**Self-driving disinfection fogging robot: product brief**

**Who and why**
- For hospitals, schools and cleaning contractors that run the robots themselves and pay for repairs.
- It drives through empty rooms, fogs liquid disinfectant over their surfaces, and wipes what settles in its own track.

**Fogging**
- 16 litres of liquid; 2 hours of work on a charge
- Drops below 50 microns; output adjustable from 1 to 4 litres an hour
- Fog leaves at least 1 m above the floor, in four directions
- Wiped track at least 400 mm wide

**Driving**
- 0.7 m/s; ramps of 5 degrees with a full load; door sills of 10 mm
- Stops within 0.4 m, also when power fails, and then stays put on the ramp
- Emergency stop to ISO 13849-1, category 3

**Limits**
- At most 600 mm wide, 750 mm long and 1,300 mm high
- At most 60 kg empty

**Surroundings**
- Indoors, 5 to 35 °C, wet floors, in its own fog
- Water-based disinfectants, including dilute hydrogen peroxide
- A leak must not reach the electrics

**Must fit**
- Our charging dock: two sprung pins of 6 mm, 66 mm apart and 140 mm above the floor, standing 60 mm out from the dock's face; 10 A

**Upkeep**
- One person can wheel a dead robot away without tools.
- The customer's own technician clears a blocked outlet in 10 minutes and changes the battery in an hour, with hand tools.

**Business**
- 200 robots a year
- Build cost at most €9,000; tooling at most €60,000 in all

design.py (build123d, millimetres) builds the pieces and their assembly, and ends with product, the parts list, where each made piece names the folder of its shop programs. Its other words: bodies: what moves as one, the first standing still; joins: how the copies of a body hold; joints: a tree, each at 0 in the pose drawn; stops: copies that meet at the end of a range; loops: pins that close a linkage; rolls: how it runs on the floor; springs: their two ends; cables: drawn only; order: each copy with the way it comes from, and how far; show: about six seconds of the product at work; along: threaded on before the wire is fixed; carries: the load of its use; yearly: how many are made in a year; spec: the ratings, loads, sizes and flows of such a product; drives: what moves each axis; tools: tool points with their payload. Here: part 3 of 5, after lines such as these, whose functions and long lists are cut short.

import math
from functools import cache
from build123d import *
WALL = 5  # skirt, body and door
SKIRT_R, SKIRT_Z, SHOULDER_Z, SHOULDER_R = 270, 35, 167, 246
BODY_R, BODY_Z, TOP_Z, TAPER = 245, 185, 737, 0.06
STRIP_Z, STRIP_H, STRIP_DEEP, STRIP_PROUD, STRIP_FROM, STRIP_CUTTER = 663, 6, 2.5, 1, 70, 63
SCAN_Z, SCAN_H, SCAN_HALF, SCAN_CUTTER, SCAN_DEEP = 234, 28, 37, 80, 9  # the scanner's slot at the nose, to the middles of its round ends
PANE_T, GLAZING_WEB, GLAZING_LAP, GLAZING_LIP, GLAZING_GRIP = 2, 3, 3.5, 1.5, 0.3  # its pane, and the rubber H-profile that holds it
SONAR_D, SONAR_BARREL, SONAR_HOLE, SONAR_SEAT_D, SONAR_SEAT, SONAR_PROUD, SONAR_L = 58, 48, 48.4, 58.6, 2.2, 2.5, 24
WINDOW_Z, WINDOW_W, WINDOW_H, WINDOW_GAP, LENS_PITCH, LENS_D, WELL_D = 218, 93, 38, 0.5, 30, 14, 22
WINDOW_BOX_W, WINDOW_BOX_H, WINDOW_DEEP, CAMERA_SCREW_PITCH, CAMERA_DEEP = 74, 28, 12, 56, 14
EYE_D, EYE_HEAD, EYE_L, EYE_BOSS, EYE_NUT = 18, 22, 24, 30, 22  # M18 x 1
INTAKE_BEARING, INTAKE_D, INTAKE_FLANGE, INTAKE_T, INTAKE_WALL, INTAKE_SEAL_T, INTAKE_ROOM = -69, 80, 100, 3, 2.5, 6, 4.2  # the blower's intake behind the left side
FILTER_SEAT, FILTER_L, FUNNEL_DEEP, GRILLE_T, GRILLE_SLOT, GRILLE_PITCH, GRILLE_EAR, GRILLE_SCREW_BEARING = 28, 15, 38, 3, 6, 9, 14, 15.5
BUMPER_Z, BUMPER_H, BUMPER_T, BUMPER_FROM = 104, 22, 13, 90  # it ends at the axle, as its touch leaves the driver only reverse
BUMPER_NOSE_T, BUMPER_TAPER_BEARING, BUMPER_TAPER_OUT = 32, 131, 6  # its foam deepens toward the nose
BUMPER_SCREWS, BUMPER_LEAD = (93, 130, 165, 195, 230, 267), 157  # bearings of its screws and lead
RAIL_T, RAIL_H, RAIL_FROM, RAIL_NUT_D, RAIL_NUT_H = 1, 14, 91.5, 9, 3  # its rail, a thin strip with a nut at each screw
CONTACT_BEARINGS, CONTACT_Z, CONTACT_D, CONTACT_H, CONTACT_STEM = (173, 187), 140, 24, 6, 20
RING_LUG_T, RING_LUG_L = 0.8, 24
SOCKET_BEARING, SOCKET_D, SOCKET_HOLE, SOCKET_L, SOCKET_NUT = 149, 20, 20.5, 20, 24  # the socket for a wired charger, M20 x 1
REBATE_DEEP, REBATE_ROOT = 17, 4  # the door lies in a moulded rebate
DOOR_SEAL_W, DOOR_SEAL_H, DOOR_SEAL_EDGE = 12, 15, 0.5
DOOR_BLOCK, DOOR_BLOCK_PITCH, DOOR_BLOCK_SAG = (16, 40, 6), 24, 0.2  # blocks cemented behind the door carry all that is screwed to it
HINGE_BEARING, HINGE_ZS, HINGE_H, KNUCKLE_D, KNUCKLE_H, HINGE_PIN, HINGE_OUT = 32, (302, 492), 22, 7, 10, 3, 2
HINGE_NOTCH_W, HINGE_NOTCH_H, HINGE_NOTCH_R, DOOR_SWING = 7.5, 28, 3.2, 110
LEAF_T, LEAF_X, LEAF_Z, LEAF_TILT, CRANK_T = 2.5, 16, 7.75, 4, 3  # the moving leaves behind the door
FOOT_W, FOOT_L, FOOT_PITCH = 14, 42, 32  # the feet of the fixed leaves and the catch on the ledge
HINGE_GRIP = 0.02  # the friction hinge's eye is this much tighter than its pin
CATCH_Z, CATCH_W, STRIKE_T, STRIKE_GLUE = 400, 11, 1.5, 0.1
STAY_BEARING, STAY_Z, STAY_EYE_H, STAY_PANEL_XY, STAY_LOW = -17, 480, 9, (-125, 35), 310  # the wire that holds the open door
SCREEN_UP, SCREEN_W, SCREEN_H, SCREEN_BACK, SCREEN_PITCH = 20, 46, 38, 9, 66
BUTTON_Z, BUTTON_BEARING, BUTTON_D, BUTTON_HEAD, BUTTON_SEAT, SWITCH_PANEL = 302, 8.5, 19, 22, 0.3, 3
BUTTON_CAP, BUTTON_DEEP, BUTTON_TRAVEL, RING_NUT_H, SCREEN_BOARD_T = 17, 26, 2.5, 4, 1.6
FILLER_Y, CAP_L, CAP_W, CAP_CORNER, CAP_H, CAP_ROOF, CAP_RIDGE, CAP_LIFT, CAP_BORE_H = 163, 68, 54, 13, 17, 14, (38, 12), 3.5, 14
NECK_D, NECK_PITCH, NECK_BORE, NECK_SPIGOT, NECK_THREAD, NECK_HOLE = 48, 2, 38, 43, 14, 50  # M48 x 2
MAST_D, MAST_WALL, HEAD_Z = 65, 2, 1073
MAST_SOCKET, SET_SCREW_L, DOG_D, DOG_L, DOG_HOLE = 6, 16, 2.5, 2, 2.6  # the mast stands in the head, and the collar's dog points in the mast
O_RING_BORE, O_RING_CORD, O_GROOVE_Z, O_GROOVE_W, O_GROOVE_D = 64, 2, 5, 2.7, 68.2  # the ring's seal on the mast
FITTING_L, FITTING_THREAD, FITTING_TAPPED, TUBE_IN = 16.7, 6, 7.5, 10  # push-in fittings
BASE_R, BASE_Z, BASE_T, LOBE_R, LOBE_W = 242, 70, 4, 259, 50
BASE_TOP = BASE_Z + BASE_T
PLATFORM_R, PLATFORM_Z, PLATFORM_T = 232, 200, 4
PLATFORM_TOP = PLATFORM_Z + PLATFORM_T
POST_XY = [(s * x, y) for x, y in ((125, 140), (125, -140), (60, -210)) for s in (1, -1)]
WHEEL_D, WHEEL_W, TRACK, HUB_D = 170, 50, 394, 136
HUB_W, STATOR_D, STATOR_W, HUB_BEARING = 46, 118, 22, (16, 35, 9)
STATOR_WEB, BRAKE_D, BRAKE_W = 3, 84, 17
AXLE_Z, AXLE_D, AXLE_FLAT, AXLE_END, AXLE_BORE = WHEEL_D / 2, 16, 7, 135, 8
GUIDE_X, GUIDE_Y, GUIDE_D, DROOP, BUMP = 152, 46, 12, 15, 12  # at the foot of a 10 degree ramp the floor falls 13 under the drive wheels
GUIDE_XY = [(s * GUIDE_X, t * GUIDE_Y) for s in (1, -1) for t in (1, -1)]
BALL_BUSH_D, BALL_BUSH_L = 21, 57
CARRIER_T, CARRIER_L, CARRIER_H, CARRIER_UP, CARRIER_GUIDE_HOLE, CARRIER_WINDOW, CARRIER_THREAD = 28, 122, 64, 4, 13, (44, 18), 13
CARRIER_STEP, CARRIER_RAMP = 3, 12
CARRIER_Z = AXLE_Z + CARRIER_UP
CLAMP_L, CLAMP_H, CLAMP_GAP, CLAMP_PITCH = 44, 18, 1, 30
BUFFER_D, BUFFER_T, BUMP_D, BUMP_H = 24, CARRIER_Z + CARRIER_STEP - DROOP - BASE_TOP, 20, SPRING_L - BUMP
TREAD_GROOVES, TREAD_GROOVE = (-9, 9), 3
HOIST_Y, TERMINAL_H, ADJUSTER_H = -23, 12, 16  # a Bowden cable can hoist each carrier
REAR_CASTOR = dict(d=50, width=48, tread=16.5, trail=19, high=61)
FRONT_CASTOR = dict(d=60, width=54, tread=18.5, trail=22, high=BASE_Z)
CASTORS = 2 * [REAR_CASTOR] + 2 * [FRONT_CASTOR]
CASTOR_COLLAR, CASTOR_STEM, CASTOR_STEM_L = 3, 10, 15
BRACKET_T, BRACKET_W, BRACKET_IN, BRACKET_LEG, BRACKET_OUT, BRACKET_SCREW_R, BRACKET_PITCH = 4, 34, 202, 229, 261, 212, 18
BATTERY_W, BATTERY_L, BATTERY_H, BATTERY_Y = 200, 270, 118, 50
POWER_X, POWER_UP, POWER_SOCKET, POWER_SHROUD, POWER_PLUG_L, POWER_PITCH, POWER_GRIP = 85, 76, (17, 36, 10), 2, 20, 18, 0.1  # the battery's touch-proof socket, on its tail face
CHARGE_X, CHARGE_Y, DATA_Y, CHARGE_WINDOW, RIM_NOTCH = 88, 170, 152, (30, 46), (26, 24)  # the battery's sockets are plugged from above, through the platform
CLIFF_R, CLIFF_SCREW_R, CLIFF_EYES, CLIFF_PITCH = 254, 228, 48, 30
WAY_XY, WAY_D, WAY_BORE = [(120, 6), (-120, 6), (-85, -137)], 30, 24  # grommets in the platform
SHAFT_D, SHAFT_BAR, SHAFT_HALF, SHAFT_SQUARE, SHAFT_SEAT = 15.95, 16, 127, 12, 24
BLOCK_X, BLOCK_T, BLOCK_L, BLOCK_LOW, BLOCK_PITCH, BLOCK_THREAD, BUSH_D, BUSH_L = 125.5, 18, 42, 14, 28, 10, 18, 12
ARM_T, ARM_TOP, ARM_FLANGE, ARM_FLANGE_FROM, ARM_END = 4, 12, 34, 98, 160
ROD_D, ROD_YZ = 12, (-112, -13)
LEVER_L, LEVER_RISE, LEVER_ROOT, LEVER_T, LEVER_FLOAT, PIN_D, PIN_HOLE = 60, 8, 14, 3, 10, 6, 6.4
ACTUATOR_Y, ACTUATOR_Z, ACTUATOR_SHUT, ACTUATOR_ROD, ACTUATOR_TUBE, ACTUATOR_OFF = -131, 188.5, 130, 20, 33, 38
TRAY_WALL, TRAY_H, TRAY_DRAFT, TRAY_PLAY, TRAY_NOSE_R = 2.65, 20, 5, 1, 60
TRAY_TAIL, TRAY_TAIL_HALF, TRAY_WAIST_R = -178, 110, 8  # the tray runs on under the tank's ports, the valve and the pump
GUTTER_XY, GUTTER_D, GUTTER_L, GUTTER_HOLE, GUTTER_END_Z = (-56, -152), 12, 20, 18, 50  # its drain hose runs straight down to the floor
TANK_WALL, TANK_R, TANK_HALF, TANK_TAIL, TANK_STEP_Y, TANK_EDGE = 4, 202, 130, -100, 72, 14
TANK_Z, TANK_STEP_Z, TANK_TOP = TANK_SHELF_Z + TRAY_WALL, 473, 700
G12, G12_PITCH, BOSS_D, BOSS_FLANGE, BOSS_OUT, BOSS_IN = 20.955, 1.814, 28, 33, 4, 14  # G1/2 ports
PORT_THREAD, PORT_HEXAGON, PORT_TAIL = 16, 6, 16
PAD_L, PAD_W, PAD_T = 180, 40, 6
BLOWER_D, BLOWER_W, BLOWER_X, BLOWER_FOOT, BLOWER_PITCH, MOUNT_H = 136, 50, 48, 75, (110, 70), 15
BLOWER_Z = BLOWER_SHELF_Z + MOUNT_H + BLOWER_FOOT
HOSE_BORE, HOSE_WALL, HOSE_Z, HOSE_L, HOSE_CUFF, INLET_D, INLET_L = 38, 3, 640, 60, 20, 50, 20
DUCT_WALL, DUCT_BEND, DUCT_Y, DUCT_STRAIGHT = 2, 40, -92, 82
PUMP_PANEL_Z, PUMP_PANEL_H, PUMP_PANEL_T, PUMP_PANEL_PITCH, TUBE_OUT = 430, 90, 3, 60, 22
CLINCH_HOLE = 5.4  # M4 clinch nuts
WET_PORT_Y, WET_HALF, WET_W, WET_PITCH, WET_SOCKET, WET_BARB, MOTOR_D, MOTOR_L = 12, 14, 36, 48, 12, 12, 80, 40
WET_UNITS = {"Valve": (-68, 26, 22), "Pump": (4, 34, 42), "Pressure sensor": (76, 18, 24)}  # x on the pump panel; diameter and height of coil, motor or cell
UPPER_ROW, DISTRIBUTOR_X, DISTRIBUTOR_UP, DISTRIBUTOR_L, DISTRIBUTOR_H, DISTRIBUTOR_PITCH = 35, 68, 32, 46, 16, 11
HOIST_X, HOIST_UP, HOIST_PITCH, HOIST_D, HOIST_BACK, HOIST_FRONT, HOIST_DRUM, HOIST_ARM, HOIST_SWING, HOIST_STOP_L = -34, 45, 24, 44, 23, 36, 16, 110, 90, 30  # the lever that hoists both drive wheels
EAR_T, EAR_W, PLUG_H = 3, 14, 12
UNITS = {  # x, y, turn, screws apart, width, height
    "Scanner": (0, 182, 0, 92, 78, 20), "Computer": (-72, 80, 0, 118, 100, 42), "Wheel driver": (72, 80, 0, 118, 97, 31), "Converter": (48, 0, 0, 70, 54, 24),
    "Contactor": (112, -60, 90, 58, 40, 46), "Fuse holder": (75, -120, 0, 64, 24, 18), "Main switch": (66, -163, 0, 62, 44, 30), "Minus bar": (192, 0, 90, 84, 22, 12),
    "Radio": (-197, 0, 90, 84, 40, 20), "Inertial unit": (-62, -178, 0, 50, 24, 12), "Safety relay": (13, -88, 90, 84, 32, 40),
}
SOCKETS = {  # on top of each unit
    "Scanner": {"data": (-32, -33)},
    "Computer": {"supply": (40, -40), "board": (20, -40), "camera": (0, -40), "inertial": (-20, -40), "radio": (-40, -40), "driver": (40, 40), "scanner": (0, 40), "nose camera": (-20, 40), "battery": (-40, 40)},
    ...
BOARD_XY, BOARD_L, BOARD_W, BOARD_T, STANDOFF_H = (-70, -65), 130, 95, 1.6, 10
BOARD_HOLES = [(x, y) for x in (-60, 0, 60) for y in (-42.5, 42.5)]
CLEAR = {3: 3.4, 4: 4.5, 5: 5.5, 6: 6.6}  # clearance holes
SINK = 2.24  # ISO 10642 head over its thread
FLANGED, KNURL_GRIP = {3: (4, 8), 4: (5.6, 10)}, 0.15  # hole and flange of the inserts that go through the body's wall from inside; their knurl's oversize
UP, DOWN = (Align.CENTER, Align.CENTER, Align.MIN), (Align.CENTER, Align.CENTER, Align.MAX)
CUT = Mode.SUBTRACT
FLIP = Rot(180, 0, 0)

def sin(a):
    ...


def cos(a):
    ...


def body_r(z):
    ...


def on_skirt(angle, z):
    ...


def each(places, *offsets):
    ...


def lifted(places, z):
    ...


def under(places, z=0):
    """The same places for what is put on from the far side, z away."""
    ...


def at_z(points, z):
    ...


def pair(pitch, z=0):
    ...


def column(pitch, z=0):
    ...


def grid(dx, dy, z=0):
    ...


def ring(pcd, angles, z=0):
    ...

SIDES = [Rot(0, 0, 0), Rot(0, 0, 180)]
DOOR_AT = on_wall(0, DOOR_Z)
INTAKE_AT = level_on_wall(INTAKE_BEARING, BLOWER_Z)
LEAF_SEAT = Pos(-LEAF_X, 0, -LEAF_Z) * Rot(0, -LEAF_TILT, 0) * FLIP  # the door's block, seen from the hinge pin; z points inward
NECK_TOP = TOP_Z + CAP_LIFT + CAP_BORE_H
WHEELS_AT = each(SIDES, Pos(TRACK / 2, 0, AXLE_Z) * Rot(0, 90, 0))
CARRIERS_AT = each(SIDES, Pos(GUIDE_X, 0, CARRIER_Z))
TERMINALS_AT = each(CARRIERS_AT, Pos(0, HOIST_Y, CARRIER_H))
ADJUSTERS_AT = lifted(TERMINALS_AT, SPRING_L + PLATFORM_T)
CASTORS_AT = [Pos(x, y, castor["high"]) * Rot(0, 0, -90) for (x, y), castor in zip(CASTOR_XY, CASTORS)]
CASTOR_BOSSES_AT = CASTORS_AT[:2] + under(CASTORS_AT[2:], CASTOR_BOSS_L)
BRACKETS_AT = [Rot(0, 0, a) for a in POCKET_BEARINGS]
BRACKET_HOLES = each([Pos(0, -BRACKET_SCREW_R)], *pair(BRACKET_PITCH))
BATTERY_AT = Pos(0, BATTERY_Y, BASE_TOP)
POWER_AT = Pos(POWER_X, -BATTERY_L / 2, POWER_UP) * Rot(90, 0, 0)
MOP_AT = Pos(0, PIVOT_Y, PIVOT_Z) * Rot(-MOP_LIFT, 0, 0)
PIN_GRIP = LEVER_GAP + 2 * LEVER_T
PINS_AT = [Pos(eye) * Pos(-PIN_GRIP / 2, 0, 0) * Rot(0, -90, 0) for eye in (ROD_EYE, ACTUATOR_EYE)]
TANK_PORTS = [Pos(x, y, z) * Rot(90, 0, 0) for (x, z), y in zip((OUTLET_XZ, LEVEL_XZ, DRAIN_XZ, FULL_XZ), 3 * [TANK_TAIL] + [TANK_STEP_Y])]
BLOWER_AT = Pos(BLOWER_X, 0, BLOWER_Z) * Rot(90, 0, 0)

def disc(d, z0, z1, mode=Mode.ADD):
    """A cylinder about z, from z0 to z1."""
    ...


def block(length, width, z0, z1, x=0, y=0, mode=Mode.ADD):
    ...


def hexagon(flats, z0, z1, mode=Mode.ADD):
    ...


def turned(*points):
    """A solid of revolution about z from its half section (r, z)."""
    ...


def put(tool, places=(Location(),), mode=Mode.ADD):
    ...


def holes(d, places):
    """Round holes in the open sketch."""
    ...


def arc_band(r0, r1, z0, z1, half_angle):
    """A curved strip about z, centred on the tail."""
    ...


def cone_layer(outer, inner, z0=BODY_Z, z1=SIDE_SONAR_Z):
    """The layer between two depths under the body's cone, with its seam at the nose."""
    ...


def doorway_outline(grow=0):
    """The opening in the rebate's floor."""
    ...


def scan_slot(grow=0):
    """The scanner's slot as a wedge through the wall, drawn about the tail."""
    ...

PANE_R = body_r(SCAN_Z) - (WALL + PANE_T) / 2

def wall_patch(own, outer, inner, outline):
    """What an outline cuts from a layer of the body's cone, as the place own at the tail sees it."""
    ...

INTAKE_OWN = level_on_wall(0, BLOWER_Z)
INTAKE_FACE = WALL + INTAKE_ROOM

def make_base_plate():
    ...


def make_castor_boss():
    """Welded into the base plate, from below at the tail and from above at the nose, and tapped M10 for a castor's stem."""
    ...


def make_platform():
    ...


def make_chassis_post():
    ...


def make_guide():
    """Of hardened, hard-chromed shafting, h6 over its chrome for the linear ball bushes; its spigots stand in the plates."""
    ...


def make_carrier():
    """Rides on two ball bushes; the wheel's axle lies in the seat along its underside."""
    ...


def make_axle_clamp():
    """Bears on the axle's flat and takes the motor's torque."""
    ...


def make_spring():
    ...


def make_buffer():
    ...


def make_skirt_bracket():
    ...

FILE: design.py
def tray_form(out, height):
    """The room inside the tray, grown by out; its floor is on z = -out."""
    with BuildPart() as form:
        with BuildSketch(Plane.XY.offset(-out)) as plan:
            side, tail, nose = TANK_HALF + TRAY_PLAY, TANK_TAIL - TRAY_PLAY, TANK_R + TRAY_PLAY
            half = [(TRAY_TAIL_HALF, TRAY_TAIL), (TRAY_TAIL_HALF, tail), (side, tail), (side, nose)]  # the shoulders locate the tank
            Polygon(*half, *[(-x, y) for x, y in half[::-1]], align=None)
            for (x, y), radius in zip(half, (2 * TANK_EDGE, TRAY_WAIST_R, TANK_EDGE - 2, TRAY_NOSE_R)):
                fillet([v for v in plan.vertices() if math.dist((abs(v.X), v.Y), (x, y)) < 0.01], radius)
            if out:
                offset(amount=out * (1 - sin(TRAY_DRAFT)) / cos(TRAY_DRAFT))
        extrude(amount=height + out, taper=-TRAY_DRAFT)
        fillet(form.edges().group_by(Axis.Z)[0], 6 + out)
    return form.part


def make_drip_tray():
    with BuildPart() as tray:
        add(tray_form(TRAY_WALL, TRAY_H))
        add(tray_form(0, TRAY_H + 1), mode=CUT)
        with Locations(GUTTER_XY):
            disc(GUTTER_D, 1, -TRAY_WALL, CUT)
    return tray.part


@cache
def tank_form(inset):
    """Stepped, so that the blower sits over its low part; with an inset, the room inside."""
    low, step, top, r = TANK_Z + inset, TANK_STEP_Z - inset, TANK_TOP - inset, TANK_EDGE - inset
    with BuildPart() as form:
        with BuildSketch(Plane.XZ.rotated((0, 0, -90))) as round_nose:
            Polygon((0, low), (TANK_R - inset, low), (TANK_R - inset, top), (0, top), align=None)
            fillet(round_nose.vertices().group_by(Axis.X)[-1], r)
        revolve(axis=Axis.Z)
        with BuildSketch(Plane.YZ) as side:
            tail, riser, far = TANK_TAIL + inset, TANK_STEP_Y + inset, 2 * TANK_R
            Polygon((tail, low), (far, low), (far, top), (riser, top), (riser, step), (tail, step), align=None)
            fillet([v for v in side.vertices() if math.dist((v.X, v.Y), (riser, step)) < 1], 8 + inset)
            fillet([v for v in side.vertices() if abs(v.X - tail) < 1 or math.dist((v.X, v.Y), (riser, top)) < 1], r)
        extrude(amount=TANK_HALF - inset, both=True, mode=Mode.INTERSECT)
        flanks = form.faces().filter_by(Axis.X)
        fillet(flanks.edges(), r - 4)
    return form.part


def make_tank():
    with BuildPart() as tank:
        add(tank_form(0))
        add(tank_form(TANK_WALL), mode=CUT)
        with Locations((0, FILLER_Y, TANK_TOP)):
            disc(NECK_SPIGOT + 0.2, 1, -2 * TANK_WALL, CUT)
        with Locations(*TANK_PORTS):
            disc(BOSS_D + 0.2, 1, -2 * TANK_WALL, CUT)
    return tank.part


@cache
def make_tank_boss():
    """Spin-welded into the tank's wall, and tapped G1/2."""
    bore, r, flange = G12 / 2, BOSS_D / 2, BOSS_FLANGE / 2
    return turned((bore, -BOSS_IN), (r - 0.5, -BOSS_IN), (r, 0.5 - BOSS_IN), (r, 0), (flange, 0), (flange, BOSS_OUT), (bore, BOSS_OUT))


def make_filler_neck():
    bore, spigot, r, top = NECK_BORE / 2, NECK_SPIGOT / 2, NECK_D / 2, NECK_TOP - TANK_TOP
    return turned((bore, -TANK_WALL), (spigot - 0.5, -TANK_WALL), (spigot, 0.5 - TANK_WALL), (spigot, 0), (r, 0), (r, top - 1.3), (r - 1.3, top), (bore, top))


def make_tank_pad():
    with BuildPart() as pad:
        with BuildSketch():
            RectangleRounded(PAD_L, PAD_W, 5)
        extrude(amount=PAD_T)
    return pad.part


def make_controller_board():
    with BuildPart() as board:
        with BuildSketch():
            Rectangle(BOARD_L, BOARD_W)
            holes(3.2, at_z(BOARD_HOLES, 0))
        extrude(amount=BOARD_T)
    return board.part


# ================================================================ bought: fasteners
BUTTON_HEADS = {3: (5.7, 1.65, 2), 4: (7.6, 2.2, 2.5), 5: (9.5, 2.75, 3), 6: (10.5, 3.3, 4)}  # ISO 7380: head, height, key
NUTS = {3: (5.5, 2.4), 4: (7, 3.2), 6: (10, 5.2)}  # ISO 4032: across flats, height


def screw(d, length, head, key):
    """The head's half section runs from its top inward to the shank."""
    top = head[0][1]
    with BuildPart() as body:
        add(turned((0, top), *head, (d / 2, 0.1 * d - length), (0.4 * d, -length), (0, -length)))
        hexagon(key, top, top - 0.5 * key, CUT)
    return body.part


@cache
def make_button_screw(d, length):
    across, high, key = BUTTON_HEADS[d]
    return screw(d, length, [(0.65 * key, high), (0.44 * across, 0.5 * high), (across / 2, 0.15 * high), (across / 2, 0), (d / 2, 0)], key)


@cache
def make_cap_screw(d, length):
    r = 0.75 * d + 0.5
    return screw(d, length, [(r - 0.5, d), (r, d - 0.5), (r, 0), (d / 2, 0)], d - 1)


@cache
def make_sunk_screw(d, length):
    r = SINK * d / 2
    return screw(d, length, [(r, 0), (d / 2, d / 2 - r)], BUTTON_HEADS[d][2])


@cache
def make_set_screw(d, length):
    """With a dog point."""
    with BuildPart() as grub:
        add(screw(d, length - DOG_L, [(d / 2, 0)], d / 2))
        disc(DOG_D, DOG_L - length, -length)
    return grub.part


@cache
def make_flanged_screw(length):
    return screw(6, length, [(2.6, 3.3), (4.6, 2.1), (5.25, 1.2), (6.8, 1.2), (6.8, 0), (3, 0)], 4)


@cache
def make_tapping_screw(d, length):
    return turned((0, 0.83 * d), (0.63 * d, 0.83 * d), (0.95 * d, 0.48 * d), (0.95 * d, 0), (d / 2, 0), (d / 2, 0.8 * d - length), (0.1 * d, -length), (0, -length))


@cache
def make_thumb_screw(length):
    return turned((0, 4), (9.5, 4), (10, 3.5), (10, 0), (2.5, 0), (2.5, 0.5 - length), (2, -length), (0, -length))


@cache
def make_nut(d, nylon=0):
    flats, high = NUTS[d]
    with BuildPart() as nut:
        hexagon(flats, 0, high)
        add(turned((0, 0), (flats / 2, 0), (0.7 * flats, 0.15 * flats), (0.7 * flats, high), (0, high)), mode=Mode.INTERSECT)
        if nylon:
            disc(flats - 0.5, high, high + nylon)
        Hole(d / 2)
    return nut.part


@cache
def make_ring(bore, across, z0, z1):
    """Washers, inserts, bearings and plain bushes."""
    return turned((bore / 2, z0), (across / 2, z0), (across / 2, z1), (bore / 2, z1))


@cache
def make_flanged_insert(d):
    """Goes through the wall from inside, so that its screw draws the flange onto the wall."""
    hole, flange = FLANGED[d]
    knurl = (hole + KNURL_GRIP) / 2
    return turned((d / 2, -1), (flange / 2, -1), (flange / 2, 0), (knurl, 0), (knurl, WALL - 0.5), (d / 2, WALL - 0.5))


def make_o_ring():
    with BuildPart() as cord:
        Torus((O_RING_BORE + O_RING_CORD) / 2, O_RING_CORD / 2)
    return cord.part


@cache
def make_dowel(d, length):
    return turned((0, 0), (d / 2 - 0.15, 0), (d / 2, 0.5), (d / 2, length - 0.5), (d / 2 - 0.15, length), (0, length))


@cache
def make_ring_nut(d, flats):
    with BuildPart() as nut:
        hexagon(flats, 0, RING_NUT_H)
        disc(1.1 * flats, 0, RING_NUT_H, Mode.INTERSECT)
        Hole(d / 2)
    return nut.part


@cache
def make_ring_lug():
    with BuildPart() as lug:
        disc(12, 0, RING_LUG_T)
        block(RING_LUG_L, 6, 0, RING_LUG_T, x=RING_LUG_L / 2)
        with Locations(Pos(RING_LUG_L, 0, 3) * Rot(0, 90, 0)):
            disc(5.5, 0, -10)
        Hole(3.2)
    return lug.part


@cache
def make_clinch_nut():
    return turned((2, -0.9), (CLINCH_HOLE / 2, -0.9), (CLINCH_HOLE / 2, 0), (3.95, 0), (3.95, 2), (2, 2))


@cache
def make_hammer_nut():
    with BuildPart() as nut:
        with BuildSketch(Plane.YZ):
            Polygon((-5, 0), (-5, -2.1), (-4, -3.1), (4, -3.1), (5, -2.1), (5, 0), align=None)
        extrude(amount=2.9, both=True)
        block(5.8, 5.8, 0, 1.3)
        Hole(2.5)
    return nut.part


@cache
def make_standoff():
    with BuildPart() as standoff:
        hexagon(5.5, 0, STANDOFF_H)
        disc(3, 0, -6)
        disc(3, STANDOFF_H - 6, STANDOFF_H, CUT)
    return standoff.part


@cache
def make_clevis_pin():
    r, groove = PIN_D / 2, -PIN_GRIP - 0.2
    return turned((0, 2), (4.5, 2), (5, 1.5), (5, 0), (r, 0), (r, groove), (2.5, groove), (2.5, groove - 0.75), (r, groove - 0.75), (r, groove - 2.3), (2.5, groove - 2.8), (0, groove - 2.8))


@cache
def make_e_clip():
    with BuildPart() as clip:
        add(make_ring(5, 11, 0, 0.7))
        block(6, 4.2, 0, 0.7, x=3, mode=CUT)
    return clip.part


@cache
def make_grommet(hole, bore, panel, lip=1.5):
    """Its panel lies under z = 0, and its lip under the panel."""
    r, rim = hole / 2, hole / 2 + 1.5
    return turned((bore / 2, 1.5), (rim, 1.5), (rim, 0), (r, 0), (r, -panel), (r + lip, -panel), (r + lip, -panel - 1.5), (bore / 2, -panel - 1.5))


@cache
def make_flanged_bush():
    bore, r = SHAFT_BAR / 2 + 0.01, BUSH_D / 2
    return turned((bore, 1 - BUSH_L), (r - 0.4, 1 - BUSH_L), (r, 1.8 - BUSH_L), (r, 0), (r + 3, 0), (r + 3, 1), (bore, 1))


# ================================================================ bought: running gear
AXLE_IN = AXLE_END - TRACK / 2


@cache
def make_hub_stator():
    """The fixed axle, hollow for the lead, with its flat, its shoulder and the wound stator on its web. Z points outward."""
    with BuildPart() as stator:
        disc(STATOR_D, -STATOR_W / 2, STATOR_W / 2)
        disc(BRAKE_D + 2, STATOR_WEB - STATOR_W / 2, STATOR_W / 2, CUT)
        disc(AXLE_D, AXLE_IN, HUB_W / 2 - 4)
        shoulder = GUIDE_X + CARRIER_T / 2 - TRACK / 2
        block(AXLE_D, AXLE_D, AXLE_IN, shoulder, x=AXLE_FLAT + AXLE_D / 2, mode=CUT)
        disc(AXLE_D + 6, shoulder, -HUB_W / 2 - 0.5)
        disc(AXLE_BORE, AXLE_IN, 0, CUT)
    return stator.part


BRAKE_FACE = STATOR_WEB - STATOR_W / 2 + BRAKE_W


@cache
def make_hub_brake():
    """Springs, coil and armature on the stator's web; drawn released."""
    return make_ring(AXLE_D + 0.1, BRAKE_D, BRAKE_FACE - BRAKE_W, BRAKE_FACE)


@cache
def make_brake_disc():
    """Turns with the shell's outer bearing seat."""
    seat, face, back, r = HUB_BEARING[1] / 2, BRAKE_FACE + 0.2, HUB_W / 2 - 2 - HUB_BEARING[2], BRAKE_D / 2 - 1
    return turned((seat + 0.5, face), (r, face), (r, face + 2), (seat + 4, face + 2), (seat + 4, back), (seat + 0.5, back))


@cache
def make_hub_rotor():
    """The shell with its two bearing seats; its magnets and the encoder's disc are left out"""
    r, half, seat, room = HUB_D / 2, HUB_W / 2, HUB_BEARING[1] / 2, STATOR_D / 2 + 0.8
    inner, bore = half - 2 - HUB_BEARING[2], AXLE_D / 2 + 0.2
    return turned((bore, -half), (r - 2, -half), (r, 2 - half), (r, half - 2), (r - 2, half), (0, half), (0, half - 2), (seat, half - 2), (seat, inner), (seat + 4, inner), (seat + 8, half - 4),
                  (room, half - 4), (room, 4 - half), (seat + 8, 4 - half), (seat + 4, -inner), (seat, -inner), (seat, 2 - half), (bore, 2 - half))


@cache
def make_tyre():
    """Two grooves drain the tread; its sipes are left out"""
    with BuildPart() as tyre:
        disc(WHEEL_D, -WHEEL_W / 2, WHEEL_W / 2)
        fillet(tyre.edges().filter_by(GeomType.CIRCLE), 9)
        put(make_ring(WHEEL_D - 2 * TREAD_GROOVE, WHEEL_D + 1, -TREAD_GROOVE / 2, TREAD_GROOVE / 2), [Pos(0, 0, z) for z in TREAD_GROOVES], CUT)
        Hole(HUB_D / 2)
    return tyre.part


@cache
def make_bump_stop():
    return turned((0, -10), (3, -10), (3, 0), (BUMP_D / 2, 0), (BUMP_D / 2, BUMP_H - 8), (BUMP_D / 2 - 4, BUMP_H), (0, BUMP_H))


HOIST_STOPS = [Pos(-HOIST_DRUM, 0, z) * Rot(90, 0, 0) for z in (4 - HOIST_BACK, 12 - HOIST_BACK)]

def make_hoist_housing():
    """Holds the drum, its latch and two cable stops."""
    with BuildPart() as housing:
        disc(HOIST_D, -HOIST_BACK, HOIST_FRONT)
        block(HOIST_PITCH + EAR_W, HOIST_UP + EAR_W / 2, 0, EAR_T, y=-(HOIST_UP + EAR_W / 2) / 2)
        with Locations(*HOIST_STOPS):
            disc(7, 0, HOIST_STOP_L)
        with Locations(*each([Pos(0, -HOIST_UP)], *pair(HOIST_PITCH))):
            disc(CLEAR[4], 0, EAR_T, CUT)
        disc(12.05, 0, HOIST_FRONT, CUT)
    return housing.part


def make_hoist_lever():
    with BuildPart() as lever:
        disc(12, 0.1, HOIST_FRONT + 1)
        disc(2 * HOIST_DRUM, HOIST_FRONT + 0.1, HOIST_FRONT + 12)
        with BuildSketch(Plane.XY.offset(HOIST_FRONT + 4)):
            SlotCenterPoint((HOIST_ARM / 2, 0), (0, 0), 18)
        extrude(amount=8)
    return lever.part


@cache
def make_cable_adjuster():
    with BuildPart() as adjuster:
        disc(6, 0, -2 * PLATFORM_T)
        hexagon(10, 0, 4)
        disc(8, 0, ADJUSTER_H)
        Hole(1.25)
    return adjuster.part


@cache
def make_cable_terminal():
    """Swaged onto the wire's end."""
    with BuildPart() as terminal:
        disc(6, 0, -10)
        hexagon(8, 0, 5)
        disc(5, 0, TERMINAL_H)
    return terminal.part


def castor_axle(d, trail, high, **_):
    return Pos(trail, 0, d / 2 - high) * Rot(90, 0, 0)


CASTOR_AXLES_AT = [place * castor_axle(**castor) for place, castor in zip(CASTORS_AT, CASTORS)]
CASTOR_WHEELS_AT = each(CASTOR_AXLES_AT, Location(), FLIP)


@cache
def make_castor_stem(d, **_):
    with BuildPart() as stem:
        disc(CASTOR_STEM, 0, CASTOR_STEM_L)
        chamfer(stem.edges().sort_by(Axis.Z)[-1], 1)
        hexagon(16, -CASTOR_COLLAR, 0)
        disc(8, 0, -d / 2)
    return stem.part


@cache
def make_castor_hood(d, width, tread, trail, high):
    gap, axle = width - 2 * tread, castor_axle(d, trail, high)
    with BuildPart() as hood:
        with BuildSketch(Plane.XZ):
            with Locations((trail, d / 2 - high)):
                Circle(d / 2 + 3)
                Rectangle(3 * d, 3 * d, rotation=20, align=(Align.CENTER, Align.MAX), mode=CUT)
        extrude(amount=width / 2 - 0.5, both=True)
        disc(gap + 3, -CASTOR_COLLAR - 0.1, -CASTOR_COLLAR - d / 2)
        with Locations(axle, axle * FLIP):
            disc(0.6 * d, 0, gap / 2)
            disc(d + 2, gap / 2, width, CUT)
            disc(6, 0, width / 2 - 4)
        disc(8.1, 0, -d / 2 - 0.2, CUT)
    return hood.part


@cache
def make_castor_wheel(d, width, tread, **_):
    with BuildPart() as wheel:
        disc(d, width / 2 - tread + 0.2, width / 2)
        fillet(wheel.edges().filter_by(GeomType.CIRCLE), 2.5)
        add(make_ring(12, 0.72 * d, width / 2 - 1.5, width), mode=CUT)
        disc(6.1, 0, width / 2 - 3.9, CUT)
    return wheel.part


GEARBOX_LOW, GEARBOX_HIGH, GLAND_L = 14, 44, 8
ACTUATOR_LEAD = Pos(-ACTUATOR_OFF / 2, -ACTUATOR_OFF / 2 - 3, (GEARBOX_LOW + GEARBOX_HIGH) / 2) * Rot(90, 0, 0)


def make_actuator_housing():
    mouth = ACTUATOR_SHUT - 17
    with BuildPart() as housing:
        with BuildSketch(Plane.XY.offset(GEARBOX_LOW)):
            with Locations((-ACTUATOR_OFF / 2, 0)):
                SlotCenterToCenter(ACTUATOR_OFF, ACTUATOR_OFF + 6)
        extrude(amount=GEARBOX_HIGH - GEARBOX_LOW)
        block(ACTUATOR_ROD, ACTUATOR_ROD, 0, GEARBOX_LOW)
        with Locations(Rot(90, 0, 0)):
            Cylinder(ACTUATOR_ROD / 2, ACTUATOR_ROD)
            Hole(PIN_HOLE / 2, ACTUATOR_ROD / 2)
        with Locations(ACTUATOR_LEAD):
            disc(10, 0, GLAND_L)
        disc(ACTUATOR_TUBE, GEARBOX_HIGH, mouth)
        disc(ACTUATOR_TUBE + 3, mouth - 14, mouth)
        disc(ACTUATOR_ROD + 0.1, GEARBOX_HIGH, mouth, CUT)
    return housing.part


def make_actuator_motor():
    with BuildPart() as motor:
        with Locations((-ACTUATOR_OFF, 0)):
            disc(ACTUATOR_OFF - 4, GEARBOX_HIGH, GEARBOX_HIGH + 58)
        fillet(motor.edges().group_by(Axis.Z)[-1], 3)
    return motor.part


def make_actuator_rod():
    with BuildPart() as rod:
        disc(ACTUATOR_ROD, GEARBOX_HIGH, ACTUATOR_SHUT + ACTUATOR_ROD / 2)
        chamfer(rod.edges().group_by(Axis.Z)[-1], 2)
        with Locations(Pos(0, 0, ACTUATOR_SHUT) * Rot(90, 0, 0)):
            Hole(PIN_HOLE / 2, ACTUATOR_ROD)
    return rod.part


# ================================================================ bought: supply, controls and sensors
@cache
def plug():
    """A socket on z = 0 with its keyed, latching plug."""
    with BuildPart() as mated:
        block(12, 10, 0, PLUG_H / 2)
        block(10, 8, 0, PLUG_H)
        block(4, 2, PLUG_H / 4, PLUG_H - 2, y=5)
    return mated.part


BATTERY_SOCKETS = {name: Pos(x, y - BATTERY_Y, BATTERY_H) for name, x, y in (("plus", CHARGE_X, CHARGE_Y), ("minus", -CHARGE_X, CHARGE_Y), ("data", -CHARGE_X, DATA_Y), ("wired", CHARGE_X, DATA_Y))}
POWER_BORE = [size - 2 * POWER_SHROUD for size in POWER_SOCKET[:2]]


def make_battery():
    with BuildPart() as battery:
        Box(BATTERY_W, BATTERY_L, BATTERY_H, align=UP)
        fillet(battery.edges(), 6)
        with Locations(POWER_AT):
            block(*POWER_SOCKET[:2], 0, POWER_SOCKET[2])
            block(*POWER_BORE, 0, POWER_SOCKET[2], mode=CUT)
        put(plug(), BATTERY_SOCKETS.values())
    return battery.part


def make_battery_plug():
    """Pulls straight off toward the tail; its leads leave at the side."""
    width, high, deep = POWER_SOCKET
    with BuildPart() as housing:
        block(*[size + POWER_GRIP for size in POWER_BORE], 0.5, deep)
        block(width, high, deep, deep + POWER_PLUG_L)
        fillet(housing.edges().group_by(Axis.Z)[-1], 3)
    return housing.part


def make_charge_socket():
    """With its cap on."""
    r = SOCKET_D / 2
    return turned((0, -SOCKET_L), (r - 1, -SOCKET_L), (r, 1 - SOCKET_L), (r, 0), (r + 3, 0), (r + 3, 2), (r + 2, 2), (r + 2, 8), (r + 1, 9), (0, 9))


@cache
def cased(name):
    """A unit's case on its two ears, with its plugs on top."""
    pitch, width, height = UNITS[name][3:]
    with BuildPart() as case:
        with BuildSketch():
            RectangleRounded(pitch - EAR_W, width, 3)
        extrude(amount=height)
        with BuildSketch():
            SlotOverall(pitch + EAR_W, EAR_W)
            holes(CLEAR[4], pair(pitch))
        extrude(amount=EAR_T)
        put(plug(), at_z(SOCKETS[name].values(), height))
    return case.part


def make_finned_unit(name):
    """Computer, wheel driver and converter: cooling fins between the rows of plugs."""
    pitch, width, height = UNITS[name][3:]
    with BuildPart() as unit:
        add(cased(name))
        with GridLocations(7, 0, (pitch - EAR_W) // 7 - 1, 1):
            block(4, width - 40, height - 9, height, mode=CUT)
    return unit.part


def make_scanner():
    height = UNITS["Scanner"][5]
    with BuildPart() as scanner:
        add(cased("Scanner"))
        add(turned((0, height), (35, height), (33, SCAN_Z - PLATFORM_TOP + 8), (31, SCAN_Z - PLATFORM_TOP + 10), (0, SCAN_Z - PLATFORM_TOP + 10)))
    return scanner.part


def make_main_switch():
    height = UNITS["Main switch"][5]
    with BuildPart() as switch:
        add(cased("Main switch"))
        disc(20, height, height + 6)
        block(7, 32, height + 6, height + 20)
    return switch.part


def make_fuse_holder():
    height = UNITS["Fuse holder"][5]
    with BuildPart() as holder:
        add(cased("Fuse holder"))
        block(20, 16, height, height + 8)
    return holder.part


def make_radio():
    height = UNITS["Radio"][5]
    with BuildPart() as radio:
        add(cased("Radio"))
        with Locations((22, 0)):
            disc(9, height, height + 75)
    return radio.part


CLIFF_PLUG = Pos(0, -16, 24)


@cache
def make_cliff_sensor():
    """Its sender and receiver look down past the base plate's edge."""
    out = CLIFF_SCREW_R - CLIFF_R
    with BuildPart() as sensor:
        with BuildSketch():
            SlotOverall(CLIFF_PITCH + EAR_W, EAR_W)
            holes(CLEAR[4], pair(CLIFF_PITCH))
        extrude(amount=EAR_T)
        block(CLIFF_PITCH - 10, 16, 0, 24, y=-6)
        block(CLIFF_EYES + 12, 24, 14, 24, y=out + 6)
        with Locations(*each([Pos(0, out)], *pair(CLIFF_EYES))):
            disc(10, -2, 14)
        put(plug(), [CLIFF_PLUG])
    return sensor.part


@cache
def make_front_cliff_sensor():
    r, head = EYE_D / 2, EYE_HEAD / 2
    return turned((0, -EYE_L), (r - 1, -EYE_L), (r, 1 - EYE_L), (r, 0), (head, 0), (head, 2), (head - 1, 3), (r - 2, 3), (r - 2, 2), (0, 2))


def on_nose(r0, r1, z, height, start):
    return Rot(0, 0, 180) * arc_band(r0, r1, z - height / 2, z + height / 2, 180 - start)


def rail_blank():
    with BuildPart() as rail:
        add(on_nose(SKIRT_R, SKIRT_R + RAIL_T, BUMPER_Z, RAIL_H, RAIL_FROM))
        with Locations(*[on_skirt(a, BUMPER_Z) for a in BUMPER_SCREWS]):
            disc(RAIL_NUT_D, RAIL_T / 2, RAIL_NUT_H)
    return rail.part


def make_bumper_rail():
    with BuildPart() as rail:
        add(rail_blank())
        with Locations(*[on_skirt(a, BUMPER_Z) for a in BUMPER_SCREWS]):
            disc(4, -1, RAIL_NUT_H + 1, CUT)
    return rail.part


def make_bumper():
    """From end to end 15 or more of foam lie ahead of rail and skirt, 31 at the nose; from the 0.2 m/s that scanner and camera allow near an obstacle the robot stops in 12."""
    with BuildPart() as rubber:
        add(on_nose(SKIRT_R, SKIRT_R + BUMPER_NOSE_T, BUMPER_Z, BUMPER_H, BUMPER_TAPER_BEARING))
        with Locations(*[on_skirt(s * BUMPER_TAPER_BEARING, BUMPER_Z) for s in (1, -1)]):
            block(2 * SKIRT_R, 2 * BUMPER_H, BUMPER_TAPER_OUT, 2 * BUMPER_NOSE_T, mode=CUT)
        add(on_nose(SKIRT_R, SKIRT_R + BUMPER_T, BUMPER_Z, BUMPER_H, BUMPER_FROM))
        fillet([edge for edge in rubber.edges() if edge.length > 2 * BUMPER_H and math.hypot((edge @ 0.5).X, (edge @ 0.5).Y) > SKIRT_R + 1], 5)
        add(rail_blank(), mode=CUT)
    return rubber.part


def make_light_strip():
    """It is wider than its groove, which grips it."""
    with BuildPart() as strip:
        add(on_nose(body_r(STRIP_Z) - STRIP_DEEP, body_r(STRIP_Z) + STRIP_PROUD, STRIP_Z, STRIP_H + 0.5, STRIP_FROM))
    return strip.part


def make_pane_seal():
    """One groove grips the body's wall, and the other the pane"""
    with BuildPart() as wall:
        add(cone_layer(GLAZING_GRIP, WALL - GLAZING_GRIP))
        add(scan_slot(), mode=CUT)
    with BuildPart() as pane:
        add(arc_band(PANE_R + GLAZING_GRIP, PANE_R + PANE_T - GLAZING_GRIP, SCAN_Z - SCAN_H, SCAN_Z + SCAN_H, 2 * SCAN_HALF))
        add(scan_slot(-GLAZING_WEB), mode=Mode.INTERSECT)
    with BuildPart() as seal:
        add(cone_layer(-GLAZING_LIP, WALL + GLAZING_LIP))
        add(scan_slot(GLAZING_LAP), mode=Mode.INTERSECT)
        for room in (wall.part, pane.part, scan_slot(-GLAZING_WEB - GLAZING_LAP)):
            add(room, mode=CUT)
    return seal.part


def make_door_seal():
    """Stuck to the door, and squeezed by a fifth on the ledge; its hollow is left out"""
    with BuildSketch() as band:
        add(doorway_outline(DOOR_SEAL_EDGE + DOOR_SEAL_W))
        add(doorway_outline(DOOR_SEAL_EDGE), mode=CUT)
    return wall_patch(DOOR_AT, WALL, WALL + DOOR_SEAL_H, band.sketch)


def make_intake_seal():
    with BuildSketch() as band:
        Circle(INTAKE_FLANGE / 2)
        Circle(INTAKE_D / 2 + 1, mode=CUT)
    return wall_patch(INTAKE_OWN, INTAKE_FACE - INTAKE_SEAL_T, INTAKE_FACE, band.sketch)


@cache
def make_sonar():
    r, barrel, top = SONAR_D / 2, SONAR_BARREL / 2, SONAR_PROUD
    return turned((0, -SONAR_L), (barrel - 1, -SONAR_L), (barrel, 1 - SONAR_L), (barrel, -SONAR_SEAT), (r, -SONAR_SEAT), (r, top - 1.5), (r - 1.5, top), (r - 7, top), (r - 11, top - 3),
                  (r - 12, top - 1.5), (0, top - 0.5))


@cache
def make_camera():
    with BuildPart() as camera:
        with BuildSketch():
            SlotOverall(CAMERA_SCREW_PITCH + 10, 20)
            holes(3.2, pair(CAMERA_SCREW_PITCH))
        extrude(amount=-EAR_T)
        block(CAMERA_SCREW_PITCH - 10, 20, 0, -CAMERA_DEEP)
        with Locations(*pair(LENS_PITCH)):
            disc(LENS_D, 0, WINDOW_DEEP - 3)
        put(plug(), [Pos(0, 0, -CAMERA_DEEP) * FLIP])
    return camera.part


SCREEN_PLUGS = [Pos(x, 0, -SCREEN_BOARD_T) * FLIP for x in (-16, 0, 16)]


def make_screen_glass():
    with BuildPart() as glass:
        block(SCREEN_W - 0.6, SCREEN_H - 0.6, 0, SCREEN_BACK - 0.5)
    return glass.part


def make_screen_board():
    with BuildPart() as board:
        with BuildSketch():
            Rectangle(SCREEN_PITCH + 7, SCREEN_H + 2)
            holes(2.5, pair(SCREEN_PITCH))
        extrude(amount=-SCREEN_BOARD_T)
        put(plug(), SCREEN_PLUGS)
    return board.part


def make_stop_body(d, collar, collar_h, travel, deep, **_):
    """A one-piece stop button's barrel with both contacts; the panel's face is z = 0."""
    bore, floor = d / 2 - 2, -travel - 4
    return turned((0, -deep), (d / 2 - 1, -deep), (d / 2, 1 - deep), (d / 2, 0), (collar / 2, 0), (collar / 2, collar_h), (bore, collar_h), (bore, floor), (0, floor))


def make_stop_head(d, head, head_h, crown, rise, flutes=0, **_):
    with BuildPart() as mushroom:
        with BuildSketch(Plane.XZ):
            with BuildLine():
                stem = d / 2 - 2.05
                Polyline((0, rise), (0, -4), (stem, -4), (stem, rise - head_h), (head / 2, rise - head_h), (head / 2, rise - crown))
                TangentArc((0, rise), (head / 2, rise - crown), tangent=(1, 0))
            make_face()
        revolve(axis=Axis.Z)
        if flutes:
            with PolarLocations(head / 2 + 1.8, flutes):
                disc(5, rise - head_h, rise, CUT)
    return mushroom.part


@cache
def make_button_body():
    r, rim, bore, floor = BUTTON_D / 2, BUTTON_HEAD / 2, BUTTON_CAP / 2, -BUTTON_TRAVEL - 4
    return turned((0, -BUTTON_DEEP), (r - 1, -BUTTON_DEEP), (r, 1 - BUTTON_DEEP), (r, 0), (rim, 0), (rim, 1), (rim - 1, 2), (bore, 2), (bore, floor), (0, floor))


@cache
def make_button_cap():
    r = BUTTON_CAP / 2 - 0.05
    return turned((0, -4), (r, -4), (r, 3), (r - 1, 4), (0, 4))


@cache
def make_hinge_fixed():
    """A post on a foot, which is screwed to the ledge."""
    ledge = -HINGE_OUT - REBATE_DEEP
    with BuildPart() as half:
        block(FOOT_W, FOOT_L, ledge, ledge + LEAF_T)
        block(CRANK_T, HINGE_H, ledge, 0, x=1)
        with Locations(*column(FOOT_PITCH, ledge)):
            disc(CLEAR[4], 0, LEAF_T, CUT)
        with Locations(Rot(90, 0, 0)):
            Cylinder(KNUCKLE_D / 2, HINGE_H)
            Cylinder(KNUCKLE_D / 2 + 0.2, KNUCKLE_H + 0.2, mode=CUT)
            Cylinder(HINGE_PIN / 2, HINGE_H, mode=CUT)
    return half.part


@cache
def make_hinge_moving():
    """Cranked from the pin to its block behind the door. Its sprung eye grips the pin, and its nib meets the fixed leaf when the door is wide open."""
    (width, length, high), crank = DOOR_BLOCK, -0.7 - CRANK_T / 2
    with BuildPart() as half:
        block(CRANK_T, KNUCKLE_H, 0, -LEAF_Z, x=crank)
        block(CRANK_T, HINGE_H, -LEAF_Z, -LEAF_Z - high - 1, x=crank)
        with Locations(LEAF_SEAT):
            block(width, length, high, high + LEAF_T)
            block(LEAF_X - 1.5, HINGE_H, high, high + LEAF_T, x=(LEAF_X - 1.5) / 2)
            with Locations(*column(DOOR_BLOCK_PITCH)):
                disc(CLEAR[4], high, high + LEAF_T, CUT)
        with Locations(Rot(90, 0, 0)):
            Cylinder(KNUCKLE_D / 2, KNUCKLE_H)
        with Locations(Rot(0, -DOOR_SWING, 0)):
            block(1.5, KNUCKLE_H, 0, -3.8, x=3.25)
        with Locations(Rot(90, 0, 0)):
            Cylinder((HINGE_PIN - HINGE_GRIP) / 2, HINGE_H, mode=CUT)
    return half.part


def make_stay_eye():
    """An eye midway between two screws, so that the wire can't prise it off."""
    with BuildPart() as eye:
        with BuildSketch():
            SlotOverall(DOOR_BLOCK[1], DOOR_BLOCK[0], rotation=90)
            holes(CLEAR[4], column(DOOR_BLOCK_PITCH))
        extrude(amount=LEAF_T)
        block(10, LEAF_T, 0, STAY_EYE_H)
        with Locations(Pos(0, 0, STAY_EYE_H - 4) * Rot(90, 0, 0)):
            Hole(1.75, LEAF_T)
    return eye.part


def make_catch():
    with BuildPart() as catch:
        block(CATCH_W, FOOT_L, 0, LEAF_T)
        block(CATCH_W, HINGE_H, 0, REBATE_DEEP - WALL - STRIKE_GLUE - STRIKE_T)
        with Locations(*column(FOOT_PITCH)):
            disc(CLEAR[4], 0, LEAF_T, CUT)
    return catch.part


def make_strike():
    with BuildPart() as strike:
        block(CATCH_W, HINGE_H + 8, 0, STRIKE_T)
    return strike.part


# ================================================================ bought: fogger
VOLUTE_IN, BLOWER_PLUGS = BLOWER_W / 2 - 3, {"plus": (1, -36), "minus": (1, -53), "speed": (-1, -45)}
BLOWER_PLUGS_AT = {name: Pos(s * (MOTOR_D / 2 - 1), 0, z) * Rot(0, 90 * s, 0) for name, (s, z) in BLOWER_PLUGS.items()}
OUTLET_UP = HOSE_Z + HOSE_CUFF - BLOWER_Z


def make_blower():
    """Volute, motor and foot. The inlet is on +z, the outlet points along +y."""
    outlet = Pos(-BLOWER_X, 0, 0) * Rot(-90, 0, 0)
    with BuildPart() as blower:
        Cylinder(BLOWER_D / 2, BLOWER_W)
        fillet(blower.edges().filter_by(GeomType.CIRCLE), 6)
        disc(INLET_D, 0, BLOWER_W / 2 + INLET_L)
        disc(MOTOR_D, 0, -BLOWER_W / 2 - MOTOR_L)
        block(BLOWER_PITCH[0] + EAR_W, EAR_T, -BLOWER_PITCH[1] / 2 - 7, BLOWER_PITCH[1] / 2 + 7, y=EAR_T / 2 - BLOWER_FOOT)
        block(MOTOR_D, 24, -15, 15, y=12 - BLOWER_FOOT)
        with Locations(outlet):
            disc(HOSE_BORE, 0, OUTLET_UP)
            disc(HOSE_BORE - 5, 0, OUTLET_UP, CUT)
        disc(BLOWER_D - 8, -VOLUTE_IN, VOLUTE_IN, CUT)
        disc(INLET_D - 6, 0, BLOWER_W, CUT)
        with GridLocations(11, 0, 3, 1):  # finger guards
            block(2, INLET_D - 10, BLOWER_W / 2 + 10, BLOWER_W / 2 + 14)
        block(INLET_D - 3, 2, BLOWER_W / 2 + 10, BLOWER_W / 2 + 14)
        with Locations(*each([outlet], *pair(11, OUTLET_UP))):
            block(2, HOSE_BORE - 4, 0, -4)
        disc(8.05, 0, -BLOWER_W / 2 - MOTOR_L + 5, CUT)
        with Locations(*each([Pos(0, -BLOWER_FOOT, 0) * Rot(-90, 0, 0)], *grid(*BLOWER_PITCH))):
            disc(CLEAR[4], 0, EAR_T, CUT)
        put(plug(), BLOWER_PLUGS_AT.values())
    return blower.part


def make_impeller():
    r = BLOWER_D / 2 - 16
    with BuildPart() as impeller:
        disc(8, -BLOWER_W / 2 - MOTOR_L + 5.1, 6 - VOLUTE_IN)
        disc(2 * r, 1 - VOLUTE_IN, 3 - VOLUTE_IN)
        with Locations(*each(ring(r + 16, range(0, 360, 40)), Rot(0, 0, 30))):
            block(1.5, r - 20, 2 - VOLUTE_IN, 0)
    return impeller.part


def make_air_filter():
    """A foam disc, a little wider than the intake that grips it."""
    with BuildPart() as pad:
        disc(INTAKE_D - 2 * INTAKE_WALL + 1, 0, FILTER_L)
    return pad.part


def make_intake_duct():
    """Its ends are stretched over the blower's inlet and the intake's pipe."""
    corners = [(BLOWER_X, -BLOWER_W / 2, BLOWER_Z), (BLOWER_X, DUCT_Y, BLOWER_Z), *[place.position for place in each([INTAKE_AT], Pos(0, 0, -DUCT_STRAIGHT), Pos(0, 0, -FUNNEL_DEEP - 1))]]
    with BuildPart() as duct:
        with BuildLine() as path:
            FilletPolyline(*corners, radius=DUCT_BEND)
        with BuildSketch(Plane(corners[0], z_dir=(0, -1, 0))):
            Circle(INLET_D / 2 + DUCT_WALL)
            Circle(0.98 * INLET_D / 2, mode=CUT)
        sweep(path=path.line)
    return duct.part


@cache
def make_rubber_mount():
    return turned((2, 0), (7.5, 0), (7.5, MOUNT_H), (2, MOUNT_H), (2, MOUNT_H + 10), (0, MOUNT_H + 10), (0, 4), (2, 4))


def make_air_hose():
    """Its cuffs are stretched over the blower's outlet and the mast."""
    pipes = [(HOSE_BORE / 2, 0), (HOSE_BORE / 2, HOSE_CUFF), (MAST_D / 2, HOSE_L - HOSE_CUFF), (MAST_D / 2, HOSE_L)]
    return turned(*[(0.97 * r, z) for r, z in pipes], *[(r + HOSE_WALL, z) for r, z in pipes[::-1]])


@cache
def make_hose_clamp(bore):
    with BuildPart() as clamp:
        add(make_ring(bore, bore + 1.4, -4.5, 4.5))
        with Locations(Pos(-bore / 2 - 5, 0, 0) * Rot(90, 0, 0)):
            Cylinder(4.6, 22)
    return clamp.part


@cache
def barb(d, length):
    """A hose tail on z = 0."""
    r = d / 2
    return turned((0, 0), (r, 0), (r, length - 2), (r - 0.3, length), (0, length))


@cache
def push_in(tube, length):
    """The collet of a push-in fitting on z = 0."""
    r, bore = tube / 2 + 2.5, tube / 2
    return turned((0, 0), (r, 0), (r, length - 3), (r - 1.5, length - 3), (r - 1.5, length - 1), (r, length - 1), (r, length), (bore, length), (bore, length - TUBE_IN), (0, length - TUBE_IN))


@cache
def make_fitting():
    """M5, with a seal under its hexagon and a collet for a 4 mm tube."""
    with BuildPart() as fitting:
        disc(5, -FITTING_THREAD, 0)
        hexagon(10, 0, 5)
        add(push_in(4, FITTING_L))
        Hole(1.25)
    return fitting.part


def make_tray_drain():
    """Its spigot ends flush with the tray's floor."""
    r, tail = GUTTER_D / 2 - 0.05, GUTTER_D / 2 - 1.3
    return turned((3.5, -TRAY_WALL), (r, -TRAY_WALL), (r, 0), (r + 4, 0), (r + 4, 2), (tail, 2), (tail, GUTTER_L - 6), (tail + 0.6, GUTTER_L - 6), (tail - 0.3, GUTTER_L), (3.5, GUTTER_L))


@cache
def port_body():
    """G1/2, with a hexagon whose seal bears on the boss."""
    with BuildPart() as body:
        disc(G12, -PORT_THREAD, 0)
        hexagon(24, 0, PORT_HEXAGON)
    return body.part


def make_drain_coupling():
    """Shut until a hose is plugged in."""
    with BuildPart() as drain:
        add(port_body())
        disc(18, 0, PORT_TAIL + 4)
        disc(10, PORT_HEXAGON, PORT_TAIL + 4, CUT)
        put(barb(4.5, PORT_THREAD + WET_BARB), [FLIP])
    return drain.part


def make_strainer():
    """Shut unless a tube is pushed in."""
    with BuildPart() as strainer:
        add(port_body())
        add(push_in(6, PORT_TAIL))
        put(barb(4.5, PORT_THREAD + WET_BARB), [FLIP])
        Hole(1.5)
    return strainer.part


@cache
def make_level_switch():
    with BuildPart() as switch:
        add(port_body())
        disc(G12 - 4, -60, 0)
        put(plug(), [Pos(0, 0, PORT_HEXAGON)])
    return switch.part


WET_PLUG = Pos(0, -WET_W / 2, 8) * Rot(90, 0, 0)
WET_IN, WET_OUT = (Pos(s * WET_HALF, WET_PORT_Y, TUBE_OUT - PUMP_PANEL_T) * Rot(0, 90 * s, 0) for s in (-1, 1))


def make_inline_unit(name):
    """The valve with its coil, the pump with its motor, or the pressure sensor on its tee."""
    top_d, top_h = WET_UNITS[name][1:]
    out = TUBE_OUT - PUMP_PANEL_T
    with BuildPart() as unit:
        with BuildSketch():
            SlotOverall(WET_PITCH + EAR_W, EAR_W)
            holes(CLEAR[4], pair(WET_PITCH))
        extrude(amount=EAR_T)
        block(2 * WET_HALF, WET_W, 0, out + top_d / 2)
        put(plug(), [WET_PLUG])
        with Locations(Pos(0, WET_W / 2, out) * Rot(-90, 0, 0)):
            disc(top_d - 1, 0, top_h)
        put(push_in(6, WET_SOCKET), [WET_IN, WET_OUT])
    return unit.part


GALLERY = Pos(0, DISTRIBUTOR_UP, TUBE_OUT - PUMP_PANEL_T)
DISTRIBUTOR_IN = GALLERY * Pos(DISTRIBUTOR_L / 2, 0) * Rot(0, 90, 0)
DISTRIBUTOR_OUTS = [GALLERY * Pos((k - 1.5) * DISTRIBUTOR_PITCH, DISTRIBUTOR_H / 2) * Rot(-90, 0, 0) for k in range(4)]


def make_distributor():
    """One inlet at its side, four outlets on top."""
    with BuildPart() as unit:
        with BuildSketch():
            SlotOverall(WET_PITCH + EAR_W, EAR_W)
            Rectangle(WET_PITCH - EAR_W, DISTRIBUTOR_UP, align=(Align.CENTER, Align.MIN))
            holes(CLEAR[4], pair(WET_PITCH))
        extrude(amount=EAR_T)
        block(DISTRIBUTOR_L, DISTRIBUTOR_H, 0, TUBE_OUT + 4, y=DISTRIBUTOR_UP)
        put(push_in(6, WET_SOCKET), [DISTRIBUTOR_IN])
        put(push_in(4, WET_SOCKET), DISTRIBUTOR_OUTS)
        with Locations(DISTRIBUTOR_IN):
            disc(4, WET_SOCKET, 3 - DISTRIBUTOR_L, CUT)
        with Locations(*DISTRIBUTOR_OUTS):
            disc(2.5, WET_SOCKET, -DISTRIBUTOR_H / 2, CUT)
    return unit.part


# ================================================================ assembly
ROD_ENDS = each([MOP_AT * Pos(0, *ROD_YZ)], *[Pos(s * (SHAFT_HALF + ARM_T), 0, 0) * Rot(0, 90 * s, 0) for s in (1, -1)])
CAP_AT = Pos(0, FILLER_Y, TOP_Z + CAP_LIFT)
CONTACTS_AT = [on_skirt(a, CONTACT_Z) for a in CONTACT_BEARINGS]
CONTACT_NUTS_AT = under(CONTACTS_AT, -WALL - 0.03)
RING_LUGS_AT = [place * Pos(0, 0, NUTS[6][1]) * side for place, side in zip(CONTACT_NUTS_AT, SIDES[::-1])]  # between two nuts, so that no plastic can creep in the joint
DUCT_CLAMPS_AT = [BLOWER_AT * Pos(0, 0, (BLOWER_W + INLET_L) / 2), INTAKE_AT * Pos(0, 0, -FUNNEL_DEEP - INLET_L / 2)]
INSERT_FLANGE_Z = -WALL - 0.07  # the wall's inside is hollow under a flange
HUB_BEARING_Z = HUB_W / 2 - 2 - HUB_BEARING[2] / 2
SPACERS_AT = each(PINS_AT, Pos(0, 0, -LEVER_T) * FLIP, Pos(0, 0, LEVER_T - PIN_GRIP))

if __name__ == "__main__":
    assembly = Compound(children=[
        # chassis
        Pos(0, 0, BASE_Z) * make_base_plate(),  # Base plate-1
        Pos(0, 0, PLATFORM_Z) * make_platform(),  # Platform-1
        *[place * make_chassis_post() for place in at_z(POST_XY, BASE_TOP)],  # Chassis post
        *[place * make_guide() for place in at_z(GUIDE_XY, BASE_TOP)],  # Guide
        *[place * make_button_screw(6, 16) for place in under(at_z(POST_XY, BASE_Z))],  # Base screw
        *[place * make_button_screw(6, 16) for place in at_z(POST_XY, PLATFORM_TOP)],  # Platform screw
        *[place * make_flanged_screw(16) for place in under(at_z(GUIDE_XY, BASE_Z)) + at_z(GUIDE_XY, PLATFORM_TOP)],  # Guide screw
        *[place * make_grommet(WAY_D, WAY_BORE, PLATFORM_T) for place in at_z(WAY_XY, PLATFORM_TOP)],  # Platform grommet
        *[place * make_skirt_bracket() for place in BRACKETS_AT],  # Skirt bracket
        *[place * make_button_screw(4, 8) for place in under(each(BRACKETS_AT, *BRACKET_HOLES), PLATFORM_Z - BRACKET_T)],  # Bracket screw
        # castors
        *[place * make_castor_boss() for place in CASTOR_BOSSES_AT],  # Castor boss
        *[place * make_castor_stem(**REAR_CASTOR) for place in CASTORS_AT[:2]],  # Castor stem
        *[place * make_castor_hood(**REAR_CASTOR) for place in CASTORS_AT[:2]],  # Castor hood
        *[place * make_castor_wheel(**REAR_CASTOR) for place in CASTOR_WHEELS_AT[:4]],  # Castor wheel
        *[place * make_castor_stem(**FRONT_CASTOR) for place in CASTORS_AT[2:]],  # Front castor stem
        *[place * make_castor_hood(**FRONT_CASTOR) for place in CASTORS_AT[2:]],  # Front castor hood
        *[place * make_castor_wheel(**FRONT_CASTOR) for place in CASTOR_WHEELS_AT[4:]],  # Front castor wheel
        # sprung drive wheels
        *[place * make_carrier() for place in CARRIERS_AT],  # Carrier
        *[place * make_ring(GUIDE_D + 0.04, BALL_BUSH_D - 0.03, 0, BALL_BUSH_L) for place in at_z(GUIDE_XY, CARRIER_Z + CARRIER_STEP)],  # Ball bush
        *[place * make_axle_clamp() for place in lifted(CARRIERS_AT, -CLAMP_GAP)],  # Axle clamp
        *[place * make_cap_screw(6, 30) for place in under(each(CARRIERS_AT, *each([Rot(0, 0, 90)], *pair(CLAMP_PITCH))), -CLAMP_GAP - CLAMP_H)],  # Clamp screw
        *[place * make_bump_stop() for place in lifted(CARRIERS_AT, CARRIER_H)],  # Bump stop

        *[place * make_cable_terminal() for place in TERMINALS_AT],  # Cable terminal
        *[place * make_cable_adjuster() for place in ADJUSTERS_AT],  # Cable adjuster
        *[place * make_spring() for place in at_z(GUIDE_XY, CARRIER_Z + CARRIER_H)],  # Spring
        *[place * make_buffer() for place in at_z(GUIDE_XY, BASE_TOP)],  # Buffer
        *[place * make_hub_stator() for place in WHEELS_AT],  # Hub stator
        *[place * make_hub_rotor() for place in WHEELS_AT],  # Hub rotor
        *[place * make_hub_brake() for place in WHEELS_AT],  # Hub brake
        *[place * make_brake_disc() for place in WHEELS_AT],  # Brake disc
        *[place * make_ring(AXLE_D + 0.06, HUB_BEARING[1], -HUB_BEARING[2] / 2, HUB_BEARING[2] / 2) for place in each(WHEELS_AT, Pos(0, 0, HUB_BEARING_Z), Pos(0, 0, -HUB_BEARING_Z))],  # Hub bearing
        *[place * make_tyre() for place in WHEELS_AT],  # Tyre
        # battery and the tail's cliff sensor
        BATTERY_AT * make_battery(),  # Battery-1
